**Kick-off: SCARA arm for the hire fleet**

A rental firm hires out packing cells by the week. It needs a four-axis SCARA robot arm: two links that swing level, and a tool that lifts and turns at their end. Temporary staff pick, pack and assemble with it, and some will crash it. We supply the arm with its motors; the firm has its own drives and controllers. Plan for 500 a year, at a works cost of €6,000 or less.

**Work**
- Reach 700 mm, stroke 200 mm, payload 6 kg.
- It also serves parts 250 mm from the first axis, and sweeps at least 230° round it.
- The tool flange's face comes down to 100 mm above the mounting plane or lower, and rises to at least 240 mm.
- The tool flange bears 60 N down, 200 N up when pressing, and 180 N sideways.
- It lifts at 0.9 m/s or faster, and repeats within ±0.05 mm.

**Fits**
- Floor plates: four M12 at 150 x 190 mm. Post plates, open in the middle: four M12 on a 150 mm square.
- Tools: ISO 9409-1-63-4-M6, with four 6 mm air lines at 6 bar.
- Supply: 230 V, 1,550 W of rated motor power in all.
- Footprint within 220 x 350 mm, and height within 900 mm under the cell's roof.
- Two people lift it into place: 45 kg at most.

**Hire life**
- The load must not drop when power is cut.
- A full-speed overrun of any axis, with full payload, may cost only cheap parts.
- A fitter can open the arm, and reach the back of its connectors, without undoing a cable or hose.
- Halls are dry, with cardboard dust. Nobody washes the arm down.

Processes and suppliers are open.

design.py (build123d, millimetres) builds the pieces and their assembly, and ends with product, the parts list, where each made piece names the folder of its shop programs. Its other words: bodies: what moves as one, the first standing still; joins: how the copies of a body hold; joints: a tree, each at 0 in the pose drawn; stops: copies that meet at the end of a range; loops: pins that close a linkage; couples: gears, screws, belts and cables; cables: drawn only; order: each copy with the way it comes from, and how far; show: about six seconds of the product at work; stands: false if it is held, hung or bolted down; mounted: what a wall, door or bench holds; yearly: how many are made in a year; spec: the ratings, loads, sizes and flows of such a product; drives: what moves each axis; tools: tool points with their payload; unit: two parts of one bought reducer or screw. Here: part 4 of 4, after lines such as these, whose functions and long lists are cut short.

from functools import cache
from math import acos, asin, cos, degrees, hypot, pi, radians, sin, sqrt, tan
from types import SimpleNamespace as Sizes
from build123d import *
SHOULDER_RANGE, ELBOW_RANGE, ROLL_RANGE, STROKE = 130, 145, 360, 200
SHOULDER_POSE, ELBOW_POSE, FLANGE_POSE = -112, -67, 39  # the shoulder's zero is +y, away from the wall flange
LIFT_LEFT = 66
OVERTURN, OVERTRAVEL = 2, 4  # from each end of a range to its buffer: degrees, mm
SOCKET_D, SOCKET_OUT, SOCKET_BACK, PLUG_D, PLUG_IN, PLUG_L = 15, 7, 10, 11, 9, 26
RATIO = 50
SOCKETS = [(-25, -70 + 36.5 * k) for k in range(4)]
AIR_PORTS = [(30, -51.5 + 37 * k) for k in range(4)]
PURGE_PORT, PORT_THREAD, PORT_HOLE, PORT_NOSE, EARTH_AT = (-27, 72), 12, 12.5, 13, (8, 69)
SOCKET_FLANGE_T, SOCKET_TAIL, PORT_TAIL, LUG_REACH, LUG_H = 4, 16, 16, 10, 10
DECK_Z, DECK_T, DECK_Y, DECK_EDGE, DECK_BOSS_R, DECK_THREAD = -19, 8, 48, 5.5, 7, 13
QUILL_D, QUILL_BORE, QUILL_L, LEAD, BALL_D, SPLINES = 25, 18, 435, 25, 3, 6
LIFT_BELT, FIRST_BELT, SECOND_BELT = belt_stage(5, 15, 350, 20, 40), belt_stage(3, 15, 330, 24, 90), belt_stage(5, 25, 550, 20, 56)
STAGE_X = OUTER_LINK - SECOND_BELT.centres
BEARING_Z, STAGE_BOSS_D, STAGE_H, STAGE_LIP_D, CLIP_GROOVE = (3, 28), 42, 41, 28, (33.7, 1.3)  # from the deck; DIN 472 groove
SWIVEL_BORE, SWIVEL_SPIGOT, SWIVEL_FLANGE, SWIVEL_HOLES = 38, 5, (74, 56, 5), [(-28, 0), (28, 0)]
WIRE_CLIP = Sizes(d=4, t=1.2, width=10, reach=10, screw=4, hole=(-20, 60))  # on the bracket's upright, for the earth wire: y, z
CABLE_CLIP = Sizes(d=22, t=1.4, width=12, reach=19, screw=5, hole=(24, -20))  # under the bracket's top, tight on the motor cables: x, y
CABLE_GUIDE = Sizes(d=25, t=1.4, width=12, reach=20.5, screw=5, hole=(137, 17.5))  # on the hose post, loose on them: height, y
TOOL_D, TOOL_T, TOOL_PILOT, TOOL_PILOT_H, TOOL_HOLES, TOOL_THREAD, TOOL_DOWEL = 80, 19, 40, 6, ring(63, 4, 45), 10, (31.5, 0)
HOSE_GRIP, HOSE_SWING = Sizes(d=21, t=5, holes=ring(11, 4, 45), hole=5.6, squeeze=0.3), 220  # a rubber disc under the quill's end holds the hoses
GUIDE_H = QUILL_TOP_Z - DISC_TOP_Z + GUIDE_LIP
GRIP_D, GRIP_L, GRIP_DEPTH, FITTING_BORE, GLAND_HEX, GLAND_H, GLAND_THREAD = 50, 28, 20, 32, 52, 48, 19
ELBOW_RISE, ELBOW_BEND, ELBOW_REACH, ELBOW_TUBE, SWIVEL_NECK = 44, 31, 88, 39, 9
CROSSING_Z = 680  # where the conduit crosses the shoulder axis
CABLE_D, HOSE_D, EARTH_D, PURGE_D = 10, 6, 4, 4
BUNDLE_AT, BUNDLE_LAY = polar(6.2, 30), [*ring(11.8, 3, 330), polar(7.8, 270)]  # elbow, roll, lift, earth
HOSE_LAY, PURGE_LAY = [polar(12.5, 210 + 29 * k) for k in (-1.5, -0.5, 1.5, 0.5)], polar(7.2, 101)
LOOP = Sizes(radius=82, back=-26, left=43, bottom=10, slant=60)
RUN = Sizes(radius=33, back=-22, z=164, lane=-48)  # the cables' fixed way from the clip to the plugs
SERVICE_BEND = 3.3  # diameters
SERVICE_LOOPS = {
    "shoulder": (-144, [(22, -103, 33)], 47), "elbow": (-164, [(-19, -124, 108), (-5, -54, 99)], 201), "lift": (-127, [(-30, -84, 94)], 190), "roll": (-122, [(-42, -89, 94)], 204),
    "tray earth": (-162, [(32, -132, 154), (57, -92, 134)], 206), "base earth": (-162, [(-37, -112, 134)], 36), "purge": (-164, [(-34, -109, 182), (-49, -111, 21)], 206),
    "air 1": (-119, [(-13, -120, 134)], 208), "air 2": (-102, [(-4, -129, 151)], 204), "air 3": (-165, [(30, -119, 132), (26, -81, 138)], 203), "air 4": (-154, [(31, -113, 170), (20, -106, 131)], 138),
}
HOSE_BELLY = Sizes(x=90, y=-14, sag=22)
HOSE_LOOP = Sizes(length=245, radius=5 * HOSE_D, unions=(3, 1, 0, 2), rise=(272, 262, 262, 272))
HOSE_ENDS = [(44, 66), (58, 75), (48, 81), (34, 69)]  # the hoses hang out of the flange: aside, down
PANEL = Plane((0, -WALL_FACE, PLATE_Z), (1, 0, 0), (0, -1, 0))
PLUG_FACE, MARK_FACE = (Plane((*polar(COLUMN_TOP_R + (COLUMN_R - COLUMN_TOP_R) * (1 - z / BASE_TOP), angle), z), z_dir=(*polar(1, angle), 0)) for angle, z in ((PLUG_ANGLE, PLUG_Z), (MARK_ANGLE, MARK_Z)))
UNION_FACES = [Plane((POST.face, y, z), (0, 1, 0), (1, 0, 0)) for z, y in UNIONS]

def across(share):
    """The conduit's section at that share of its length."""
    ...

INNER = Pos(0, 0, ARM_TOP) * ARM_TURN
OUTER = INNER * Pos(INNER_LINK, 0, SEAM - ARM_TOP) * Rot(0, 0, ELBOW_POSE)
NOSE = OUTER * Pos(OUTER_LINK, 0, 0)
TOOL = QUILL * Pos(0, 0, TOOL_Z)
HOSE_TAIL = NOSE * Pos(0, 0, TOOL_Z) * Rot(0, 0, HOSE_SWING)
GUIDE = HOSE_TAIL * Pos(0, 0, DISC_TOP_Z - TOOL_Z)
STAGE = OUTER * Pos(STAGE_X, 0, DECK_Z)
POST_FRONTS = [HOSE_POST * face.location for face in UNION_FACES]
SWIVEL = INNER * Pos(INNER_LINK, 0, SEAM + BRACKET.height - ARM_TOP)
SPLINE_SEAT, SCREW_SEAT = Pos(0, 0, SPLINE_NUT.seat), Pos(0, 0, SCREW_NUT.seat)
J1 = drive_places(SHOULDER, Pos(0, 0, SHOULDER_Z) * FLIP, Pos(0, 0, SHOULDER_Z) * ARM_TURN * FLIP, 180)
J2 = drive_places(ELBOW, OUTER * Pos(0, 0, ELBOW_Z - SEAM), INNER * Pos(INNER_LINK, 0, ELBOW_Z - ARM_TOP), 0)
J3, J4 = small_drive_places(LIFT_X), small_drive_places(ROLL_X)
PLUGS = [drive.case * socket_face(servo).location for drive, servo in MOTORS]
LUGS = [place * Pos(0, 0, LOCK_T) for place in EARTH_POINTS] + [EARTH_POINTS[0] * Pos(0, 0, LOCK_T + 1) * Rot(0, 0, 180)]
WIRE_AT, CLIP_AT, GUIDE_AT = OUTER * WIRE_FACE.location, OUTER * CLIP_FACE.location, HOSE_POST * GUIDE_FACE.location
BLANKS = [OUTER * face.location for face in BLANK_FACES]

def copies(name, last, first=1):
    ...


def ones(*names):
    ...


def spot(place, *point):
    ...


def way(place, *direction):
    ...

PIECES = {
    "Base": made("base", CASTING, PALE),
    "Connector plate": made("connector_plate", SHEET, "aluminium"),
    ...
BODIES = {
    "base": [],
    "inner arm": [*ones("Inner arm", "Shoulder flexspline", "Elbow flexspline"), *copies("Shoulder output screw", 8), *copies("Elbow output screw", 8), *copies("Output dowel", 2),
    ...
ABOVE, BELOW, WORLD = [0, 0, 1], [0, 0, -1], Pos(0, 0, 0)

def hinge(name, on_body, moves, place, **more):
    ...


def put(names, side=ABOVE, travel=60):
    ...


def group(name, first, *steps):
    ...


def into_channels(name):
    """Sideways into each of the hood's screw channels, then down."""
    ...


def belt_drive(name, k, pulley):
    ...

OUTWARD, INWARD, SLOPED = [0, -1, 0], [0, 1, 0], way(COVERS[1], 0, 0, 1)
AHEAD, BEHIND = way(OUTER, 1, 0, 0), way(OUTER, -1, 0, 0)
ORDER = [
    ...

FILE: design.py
    # The screw nut never leaves the quill. The spline nut retains its balls, and takes the quill at its match mark
    group("quill", [*ones("Quill", "Ball screw nut ring", "Ball screw nut"), *copies("Nut bearing", 4, 3)], put("Nut plate-1", BELOW, 260), put(copies("Nut flange screw", 12, 7)),
          put("Lift pulley-1", BELOW, 260), put(copies("Pulley screw", 12, 7), BELOW, 30), put("Lift belt-1", BELOW, 260),
          put("Buffer sleeve-1"), put("Stop disc-1"), put("Quill circlip-1", ABOVE, 20), put("Hose guide-1"), put(copies("Guide screw", 3))),
    put(copies("Nut plate dowel", 2)), put("@quill", ABOVE, 300), put(copies("Nut plate screw", 6)),
    belt_drive("lift drive", 1, "Lift motor pulley-1"), put("@lift drive"),
    put(copies("Deck washer", 12), ABOVE, 160), put(copies("Deck screw", 12), ABOVE, 160),
    group("hose post", ["Hose post-1"], put(copies("Air fitting", 8, 5), AHEAD, 30), *[put(nut, BEHIND, 30) for nut in copies("Fitting nut", 9, 6)]),
    put("@hose post"), put(copies("Post lock washer", 2)), put(copies("Post screw", 2)),
    put("Buffer ring-1", BELOW), put("Stop collar-1", BELOW), put("Quill circlip-2", BELOW, 40),
    # The spring pin is pushed in by a C-frame pin press, whose anvil lies on the quill where the cap is still off
    group("tool flange", ["Tool flange-1"], put("Hose grip-1")), put("@tool flange", BELOW), put("Cross pin-1", way(TOOL, 1, 0, 0)),
    put("Clamp cap-1", way(TOOL, -1, 0, 0)), put(copies("Clamp screw", 4), way(TOOL, -1, 0, 0)),
    group("bracket", ["Conduit bracket-1"], put(copies("Clinch nut", 4), BELOW), put(copies("Standoff nut", 4), AHEAD), put("Clip stud-1"), put("Clip screw-1", BEHIND), put("Wire clip-1", AHEAD), put("Clip nut-1", AHEAD)),
    put("@bracket"), put(copies("Bracket lock washer", 2)), put(copies("Bracket screw", 2)),
    # The conduit brings the harness with it. Its lines are plugged, clipped and earthed on the open arm, and rear cover and hood come last
    group("conduit", ["Conduit-1"], put("Conduit gland-1", BELOW, 30), put(ones("Swivel base", "Swivel elbow"), way(INNER, 1, 0, 0), 30)),
    put("@conduit"), put(copies("Swivel screw", 2)), {"put": ["Gland nut-1"], "path": [[0, 0, -40], [0, -100, 0]]},
    put(copies("Motor plug", 4, 2)), put("Earth washer-2"), put("Earth lug-2"), put("Earth screw-1"),
    put("Cable guide screw-1", AHEAD, 30), *[put(name, BEHIND, 30) for name in ("Cable guide-1", "Clip washer-2", "Cable nut-2")],
    *[put(name, BELOW, 30) for name in ones("Cable clip", "Clip washer", "Cable nut")],
    group("rear cover", ["Rear cover-1"], put(copies("Rear cover sleeve", 4), BEHIND, 20)),
    put(copies("Standoff", 4), BEHIND, 30), put("@rear cover", BEHIND), put(copies("Rear cover screw", 4), BEHIND, 30),
    group("hood", ["Hood-1"], *into_channels("Hood sleeve"), put(copies("Roof sleeve", 2), ABOVE, 20),
          *[put(copies("Blanking nut", 2 * k + 2, 2 * k + 1), way(face, 0, 0, 1), 20) for k, face in enumerate(BLANKS)], put("Blanking plate-1", way(BLANKS[0], 0, 0, 1)),
          *[put(copies("Blanking screw", 2 * k + 2, 2 * k + 1), way(face, 0, 0, 1)) for k, face in enumerate(BLANKS)]),
    # With the elbow bent, the hood comes down ahead of the swivel and slides back under it
    {"put": ["@hood"], "path": [[0, 0, 10], way(OUTER, 60, 0, 0), [0, 0, 300]]}, put(copies("Roof screw", 2)),
    *into_channels("Hood screw"),
    group("connector plate", ["Connector plate-1"], *[put([f"Motor socket-{k}", f"Motor socket insert-{k}", f"Motor socket seal-{k}"], INWARD) for k in range(1, 5)], put(copies("Socket screw", 16), OUTWARD),
          put([*copies("Air fitting", 4), "Purge fitting-1"], OUTWARD), put(copies("Fitting nut", 5), INWARD),
          put("Earth washer-1", INWARD), put("Earth lug-1", INWARD), put("Earth lug-4", INWARD), put("Earth stud-1", INWARD), put("Earth nut-1", OUTWARD), put("Earth nut-2", OUTWARD)),
    put("@connector plate", OUTWARD), put(copies("Connector plate screw", 6), OUTWARD),
    put("Floor cover-1", BELOW), put(copies("Floor cover screw", 4), BELOW), put("Inspection plug-1", way(PLUG_FACE.location, 0, 0, 1)), put("Foot cap-1"),
]


def lead(body, place, point, direction):
    return [body, spot(place, *point), way(place, *direction)]


def through_conduit(u, v):
    """A line at (u, v) in the bore, from under the gland to the end of the elbow's bend, which is the last place that holds it; v is toward the outside of that bend."""
    sections = [across(k / 16) for k in range(17)]
    points = [lead("base", sections[0].location, (u, v, GRIP_DEPTH - GLAND_H - GLAND_THREAD - 2), ABOVE)]
    points += [lead("base" if section.origin.Z < CROSSING_Z else "swivel", section.location, (u, v, 0), ABOVE) for section in sections]
    bend = SWIVEL * Pos(-ELBOW_BEND, u, ELBOW_RISE - ELBOW_BEND)
    return points + [lead("swivel", bend * Rot(0, angle, 0), (0, 0, ELBOW_BEND + v), (1, 0, 0)) for angle in (0, 30, 60, 90)]


def from_plate(point, depth):
    return [lead("base", PANEL.location, (*point, -depth), BELOW)]


def on_outer(place, *point):
    return (OUTER.inverse() * place * Pos(*point)).position


def in_clip(place, size):
    return on_outer(place, -size.reach, 0, size.t + size.d / 2)


def down_to(end, z):
    return [(end.X, end.Y, z), end]


def even_steps(corners, radius):
    """Points and directions at even steps along straight lengths that are joined by bends."""
    line = FilletPolyline(*corners, radius=radius)
    count = round(2 * line.length / radius)
    return [(line @ (k / count), line % (k / count)) for k in range(count + 1)]


def run(corners, radius):
    """Sections at those steps; their first axis is toward the outer arm's left."""
    left = Vector(0, 1, 0)
    return [Plane(point, left - along * left.dot(along), along) for point, along in even_steps(corners, radius)]


def from_base(name, d, finish, start, end, *onward):
    """A line from its start on the connector plate through its service loop to its end in the base, and onward."""
    (y, corners, z), first, last = SERVICE_LOOPS[name], Vector(start[1]), Vector(end[1])
    loop = even_steps([first, (first.X, y, first.Z), *corners, *down_to(last, z)], SERVICE_BEND * d)
    return {"d": d, "finish": finish, "through": [start, *[lead("base", WORLD, point, along) for point, along in loop[1:-1]], end, *onward]}


@cache
def free_loop():
    """Down beside the elbow motor, along the deck, up through the guide and back to the clip. This is only how the bundle lies: it is free to twist all the way."""
    guide, clip, (back, left, bottom) = in_clip(GUIDE_AT, CABLE_GUIDE), in_clip(CLIP_AT, CABLE_CLIP), (LOOP.back, LOOP.left, LOOP.bottom)
    corners = [(back, left, bottom + LOOP.radius + 1), (back, left, bottom), (guide.X, left, bottom), guide, (guide.X, guide.Y, clip.Z), (LOOP.slant, clip.Y, clip.Z), clip]
    return run(corners, LOOP.radius)


def in_bundle(k, low, *corners):
    """Through conduit and loop to the cable clip; then down ahead of the bracket to low (y, z), and on by the corners."""
    loop, (u, v) = free_loop(), BUNDLE_LAY[k]
    start = loop[-1].from_local_coords((u, v))
    fixed = run([start, (RUN.back + v, start.Y, start.Z), (RUN.back + v, *low), *corners], RUN.radius)
    return [*through_conduit(BUNDLE_AT[0] + u, BUNDLE_AT[1] + v), *[lead("outer arm", OUTER * section.location, (u, v), ABOVE) for section in loop[:-1]],
            *[lead("outer arm", OUTER * section.location, (0, 0), ABOVE) for section in fixed]]


def at_lug(body, k, direction):
    return [lead(body, LUGS[k], (0, -LUG_REACH, LUG_H), direction)]


def supply_hose(k):
    """From the connector plate to the post. Under the hood it hangs in a belly on the bundle's right, and takes the elbow's turn in 250 to 290 of free length."""
    _, y, z = UNION_FACES[k].origin
    belly = lead("outer arm", OUTER, (HOSE_BELLY.x, y / 2 + HOSE_BELLY.y, DECK_Z + DECK_T + z - HOSE_BELLY.sag), (1, 0, 0))
    return from_base(f"air {k + 1}", HOSE_D, "black plastic", *from_plate(AIR_PORTS[k], PORT_TAIL), *through_conduit(*HOSE_LAY[k]), belly, lead("outer arm", POST_FRONTS[k], (0, 0, -PORT_TAIL), ABOVE))


def tool_hose(k):
    """From the post to the tool. Nothing holds the loop to the guide: it unrolls toward the stroke's bottom, and the tower takes it at the top; the roll twists 680 of free hose."""
    (u, v), (out, drop), rise, radius = HOSE_GRIP.holes[k], HOSE_ENDS[k], HOSE_LOOP.rise[k], HOSE_LOOP.radius
    start, mouth = on_outer(POST_FRONTS[HOSE_LOOP.unions[k]], 0, 0, PORT_NOSE), on_outer(GUIDE, 0.9 * u, 0.9 * v, GUIDE_H)
    crest = (HOSE_LOOP.length + 3 * (2 - pi / 2) * radius - (mouth.X - start.X) + start.Z + mouth.Z) / 2
    loop = run([start, (rise, start.Y, start.Z), (rise, start.Y, crest), (mouth.X, mouth.Y, crest), mouth], radius)
    return {"d": HOSE_D, "finish": "black plastic", "through": [
        *[lead("outer arm", OUTER * section.location, (0, 0), ABOVE) for section in loop[:-2]],
        lead("quill", GUIDE, (0.9 * u, 0.9 * v, GUIDE_H), BELOW), lead("quill", HOSE_TAIL, (u, v, TOOL_PILOT_H), BELOW), lead("quill", HOSE_TAIL, (out, v, -drop), (out / drop * 1.6, 0, -1))]}


# Supply, all from the buyer's cabinet through the connector plate:
#   230 V three-phase from four fused servo drives; each motor has its own hybrid cable, 10 across (4 x 0.5 mm2 power for 6 A, 2 x 0.34 mm2 brake, shielded encoder pair), and its own 14 A socket
#     socket 4 (top): shoulder, 4.4 A rated, 13 A peak      socket 3: elbow, 2.8 A, 8.4 A      socket 2: lift, 1.6 A, 4.8 A      socket 1: roll, 1.6 A, 4.8 A
#   24 V DC, 0.3 A each, from the lift and roll drives' brake outputs, in the same cables
#   10 V, 0.1 A each, from the drives to the absolute encoders, which also report the winding temperature
#   the cabinet's two-channel emergency stop has the four drives halt the arm, then removes their torque and drops both brakes
#   protective earth from the stud by one wire each to the base and to the tray, on screws that hold nothing else; air at 6 bar in four hoses to the tool, and throttled purge air into the hood
# The bundle's braided sleeve, which keeps it together and takes the rubbing in the loop, is left undrawn
ELBOW_PLUG, LIFT_PLUG, ROLL_PLUG = (on_outer(place, 0, 0, PLUG_L) for place in PLUGS[1:])
EARTH_CLIP, EARTH_END = in_clip(WIRE_AT, WIRE_CLIP), on_outer(LUGS[1], 0, -LUG_REACH, LUG_H)
CABLES = [
    from_base("shoulder", CABLE_D, "black rubber", *from_plate(SOCKETS[3], SOCKET_TAIL), lead("base", PLUGS[0], (0, 0, PLUG_L), BELOW)),
    from_base("elbow", CABLE_D, "black rubber", *from_plate(SOCKETS[2], SOCKET_TAIL), *in_bundle(0, (-34, 160), *down_to(ELBOW_PLUG, 115))),
    from_base("lift", CABLE_D, "black rubber", *from_plate(SOCKETS[1], SOCKET_TAIL), *in_bundle(2, (RUN.lane, RUN.z), (STAGE_X, RUN.lane, RUN.z), *down_to(LIFT_PLUG, RUN.z))),
    from_base("roll", CABLE_D, "black rubber", *from_plate(SOCKETS[0], SOCKET_TAIL), *in_bundle(1, (ROLL_PLUG.Y, RUN.z), *down_to(ROLL_PLUG, RUN.z))),
    from_base("tray earth", EARTH_D, "green plastic", *at_lug("base", 0, ABOVE), *in_bundle(3, (-40, 140), *[(EARTH_CLIP.X, EARTH_CLIP.Y, z) for z in (90, 46)], *down_to(EARTH_END, 24))),
    from_base("base earth", EARTH_D, "green plastic", *at_lug("base", 3, ABOVE), *at_lug("base", 2, BELOW)),
    from_base("purge", PURGE_D, "black plastic", *from_plate(PURGE_PORT, PORT_TAIL), *through_conduit(*PURGE_LAY), lead("swivel", SWIVEL, (*PURGE_LAY[::-1], -SWIVEL_SPIGOT), BELOW)),
    *[hose(k) for hose in (supply_hose, tool_hose) for k in range(4)],
]

ROLL_RATIO = FIRST_BELT.large / FIRST_BELT.small * SECOND_BELT.large / SECOND_BELT.small
LIFT_PER_NM = 2 * pi * LIFT_BELT.large / LIFT_BELT.small / (LEAD / 1000) * 0.88
SMALL_RATED, SMALL_PEAK = 0.64, 1.91

product = {
    "name": "Four-axis SCARA robot arm, 700 mm, 6 kg",
    "yearly": 500,
    "pieces": PIECES,
    "bodies": BODIES,
    "joins": [
        ["Foot cap-1", "Base-1", "press"], ["Shoulder shaft seal-1", "Shoulder adapter-1", "press"], ["Elbow shaft seal-1", "Elbow adapter-1", "press"],
        ["Output dowel-1", "Shoulder flexspline-1", "press"], ["Output dowel-2", "Elbow flexspline-1", "press"], *[[race, "Stage shaft-1", "press"] for race in copies("Stage bearing inner ring", 2)],
        *[[plug, motor, "press"] for plug, motor in zip(copies("Motor plug", 4), ("Shoulder motor-1", "Elbow motor-1", "Quill motor-1", "Quill motor-2"))],  # the plugs latch
        ["Clamp cap-1", "Quill-1", "clamp"], ["Tool flange-1", "Quill-1", "clamp"], ["Cross pin-1", "Tool flange-1", "press"], ["Hose grip-1", "Tool flange-1", "press"],
        *[[nut, "Conduit bracket-1", "press"] for nut in [*copies("Clinch nut", 4), *copies("Standoff nut", 4)]], ["Buffer ring-1", "Stop collar-1", "glue"], ["Buffer sleeve-1", "Stop disc-1", "glue"],
        ["Clip stud-1", "Conduit bracket-1", "press"], ["Buffer ring-1", "Quill-1", "press"], *[[f"Cup pad-{k}", f"Crush cup-{k}", "glue"] for k in (1, 2)],
        *[[pad, "Stop block-1", "glue"] for pad in copies("Stop pad", 2)], *[[nut, "Hood-1", "crimp"] for nut in copies("Blanking nut", 4)],
        *[[sleeve, "Hood-1", "press"] for sleeve in [*copies("Hood sleeve", 6), *copies("Roof sleeve", 2)]], *[[sleeve, "Rear cover-1", "press"] for sleeve in copies("Rear cover sleeve", 4)],
        ["Conduit-1", "Conduit gland-1", "snap"], ["Conduit-1", "Swivel elbow-1", "snap"],
    ],
    "joints": [
        hinge("shoulder", "base", "inner arm", J1.fixed, range=[-SHOULDER_RANGE - SHOULDER_POSE, SHOULDER_RANGE - SHOULDER_POSE]),
        hinge("elbow", "inner arm", "outer arm", J2.fixed, range=[-ELBOW_RANGE - ELBOW_POSE, ELBOW_RANGE - ELBOW_POSE]),
        hinge("roll", "outer arm", "spline nut", NOSE * SPLINE_SEAT, range=[-ROLL_RANGE, ROLL_RANGE]),
        {"name": "lift", "type": "slide", "on": "spline nut", "moves": "quill", "at": spot(NOSE * SPLINE_SEAT, 0, 0, 0), "axis": ABOVE, "range": [LIFT_LEFT - STROKE, LIFT_LEFT]},
        hinge("shoulder rotor", "base", "shoulder rotor", J1.rotor),
        hinge("elbow rotor", "outer arm", "elbow rotor", J2.rotor),
        hinge("screw nut", "outer arm", "screw nut", NOSE * SCREW_SEAT),
        hinge("lift rotor", "outer arm", "lift rotor", J3.rotor),
        hinge("stage", "outer arm", "stage", STAGE * Pos(0, 0, BEARING_Z[1])),
        hinge("roll rotor", "outer arm", "roll rotor", J4.rotor),
        hinge("conduit", "base", "swivel", Pos(0, 0, CROSSING_Z), flexes="Conduit-1"),
    ],
    "loops": [{"between": ["swivel", "outer arm"], "at": spot(SWIVEL, 0, 0, SWIVEL_NECK / 2), "axis": ABOVE}],  # the swivel's own bearing
    "stops": [{"joint": "lift", "at": LIFT_LEFT + OVERTRAVEL, "between": ["Buffer ring-1", "Spline nut-1"]},
              {"joint": "lift", "at": LIFT_LEFT - STROKE - OVERTRAVEL, "between": ["Buffer sleeve-1", "Ball screw nut ring-1"]},
              *[{"joint": "elbow", "at": side * (ELBOW_RANGE + OVERTURN) - ELBOW_POSE, "between": [f"Stop pad-{k}", "Tray-1"]} for k, side in ((1, 1), (2, -1))],
              *[{"joint": "shoulder", "at": side * (SHOULDER_RANGE + OVERTURN) - SHOULDER_POSE, "between": [f"Cup pad-{k}", "Base-1"]} for k, side in ((1, 1), (2, -1))]],
    "couples": [
        {"follows": "shoulder rotor", "drive": "shoulder", "ratio": -RATIO, "between": ["Shoulder wave generator-1", "Shoulder flexspline-1"], "unit": True},
        {"follows": "elbow rotor", "drive": "elbow", "ratio": RATIO, "between": ["Elbow wave generator-1", "Elbow flexspline-1"], "unit": True},
        # The screw nut also turns one to one with the roll, and takes the lift motor along, so that the quill keeps its height
        {"follows": "screw nut", "drive": "lift", "ratio": -360 / LEAD, "between": ["Ball screw nut-1", "Quill-1"], "unit": True},
        {"follows": "lift rotor", "drive": "screw nut", "between": ["Lift motor pulley-1", "Lift pulley-1"], "belt": "Lift belt-1"},
        {"follows": "stage", "drive": "roll", "between": ["Small stage pulley-1", "Spline pulley-1"], "belt": "Second roll belt-1"},
        {"follows": "roll rotor", "drive": "stage", "between": ["Roll motor pulley-1", "Large stage pulley-1"], "belt": "First roll belt-1"},
    ],
    "drives": [  # shoulder and elbow are limited by their reducers
        {"joint": "shoulder", "by": ["Shoulder motor-1", "Shoulder motor rotor-1"], "rated": 76, "peak": 216, "speed": 400, "brake": False},
        {"joint": "elbow", "by": ["Elbow motor-1", "Elbow motor rotor-1"], "rated": 39, "peak": 98, "speed": 650, "brake": False},
        {"joint": "lift", "by": ["Quill motor-1", "Quill motor rotor-1"], "rated": round(SMALL_RATED * LIFT_PER_NM, -1), "peak": round(SMALL_PEAK * LIFT_PER_NM, -1), "speed": 1100, "brake": True, "with": "roll"},
        {"joint": "roll", "by": ["Quill motor-2", "Quill motor rotor-2"], "rated": round(SMALL_RATED * ROLL_RATIO * 0.95, 1), "peak": round(SMALL_PEAK * ROLL_RATIO * 0.95, 1), "speed": 2000, "brake": True},
    ],
    "tools": [{"on": "Tool flange-1", "at": spot(TOOL, 0, 0, 0), "payload_kg": 6}],
    "cables": CABLES,
    "order": ORDER,
    "show": [
        {"move": {"lift": -120}, "seconds": 0.6},
        {"move": {"lift": 60}, "seconds": 0.6},
        {"move": {"shoulder": 75, "elbow": 135, "roll": 180}, "seconds": 1.6},
        {"move": {"lift": -120}, "seconds": 0.6},
        {"move": {"lift": 60, "roll": 360}, "seconds": 0.8},
        {"move": {"shoulder": 0, "elbow": 0, "roll": 0, "lift": 0}, "seconds": 1.8},
    ],
    "stands": False,
    "mounted": ["Base-1"],
    "spec": {"grams": 34000,
             "flows": [{"of": "air", "bar": 6, "in": spot(PANEL.location, *port, 4), "out": spot(PANEL.location, *port, -PORT_TAIL / 2), "bore": 4} for port in AIR_PORTS],  # into the hoses
             "loads": [{"on": "Tool flange-1", "newtons": 60, "way": BELOW}, {"on": "Tool flange-1", "newtons": 200, "way": ABOVE}, {"on": "Tool flange-1", "newtons": 180, "way": [1, 0, 0]}],  # payload, pressing, 3 g
             "volts": 230, "watts": 1550, "mates": [["Tool flange-1", "PCD 63"], ["Base-1", "holes 150"]]},
}
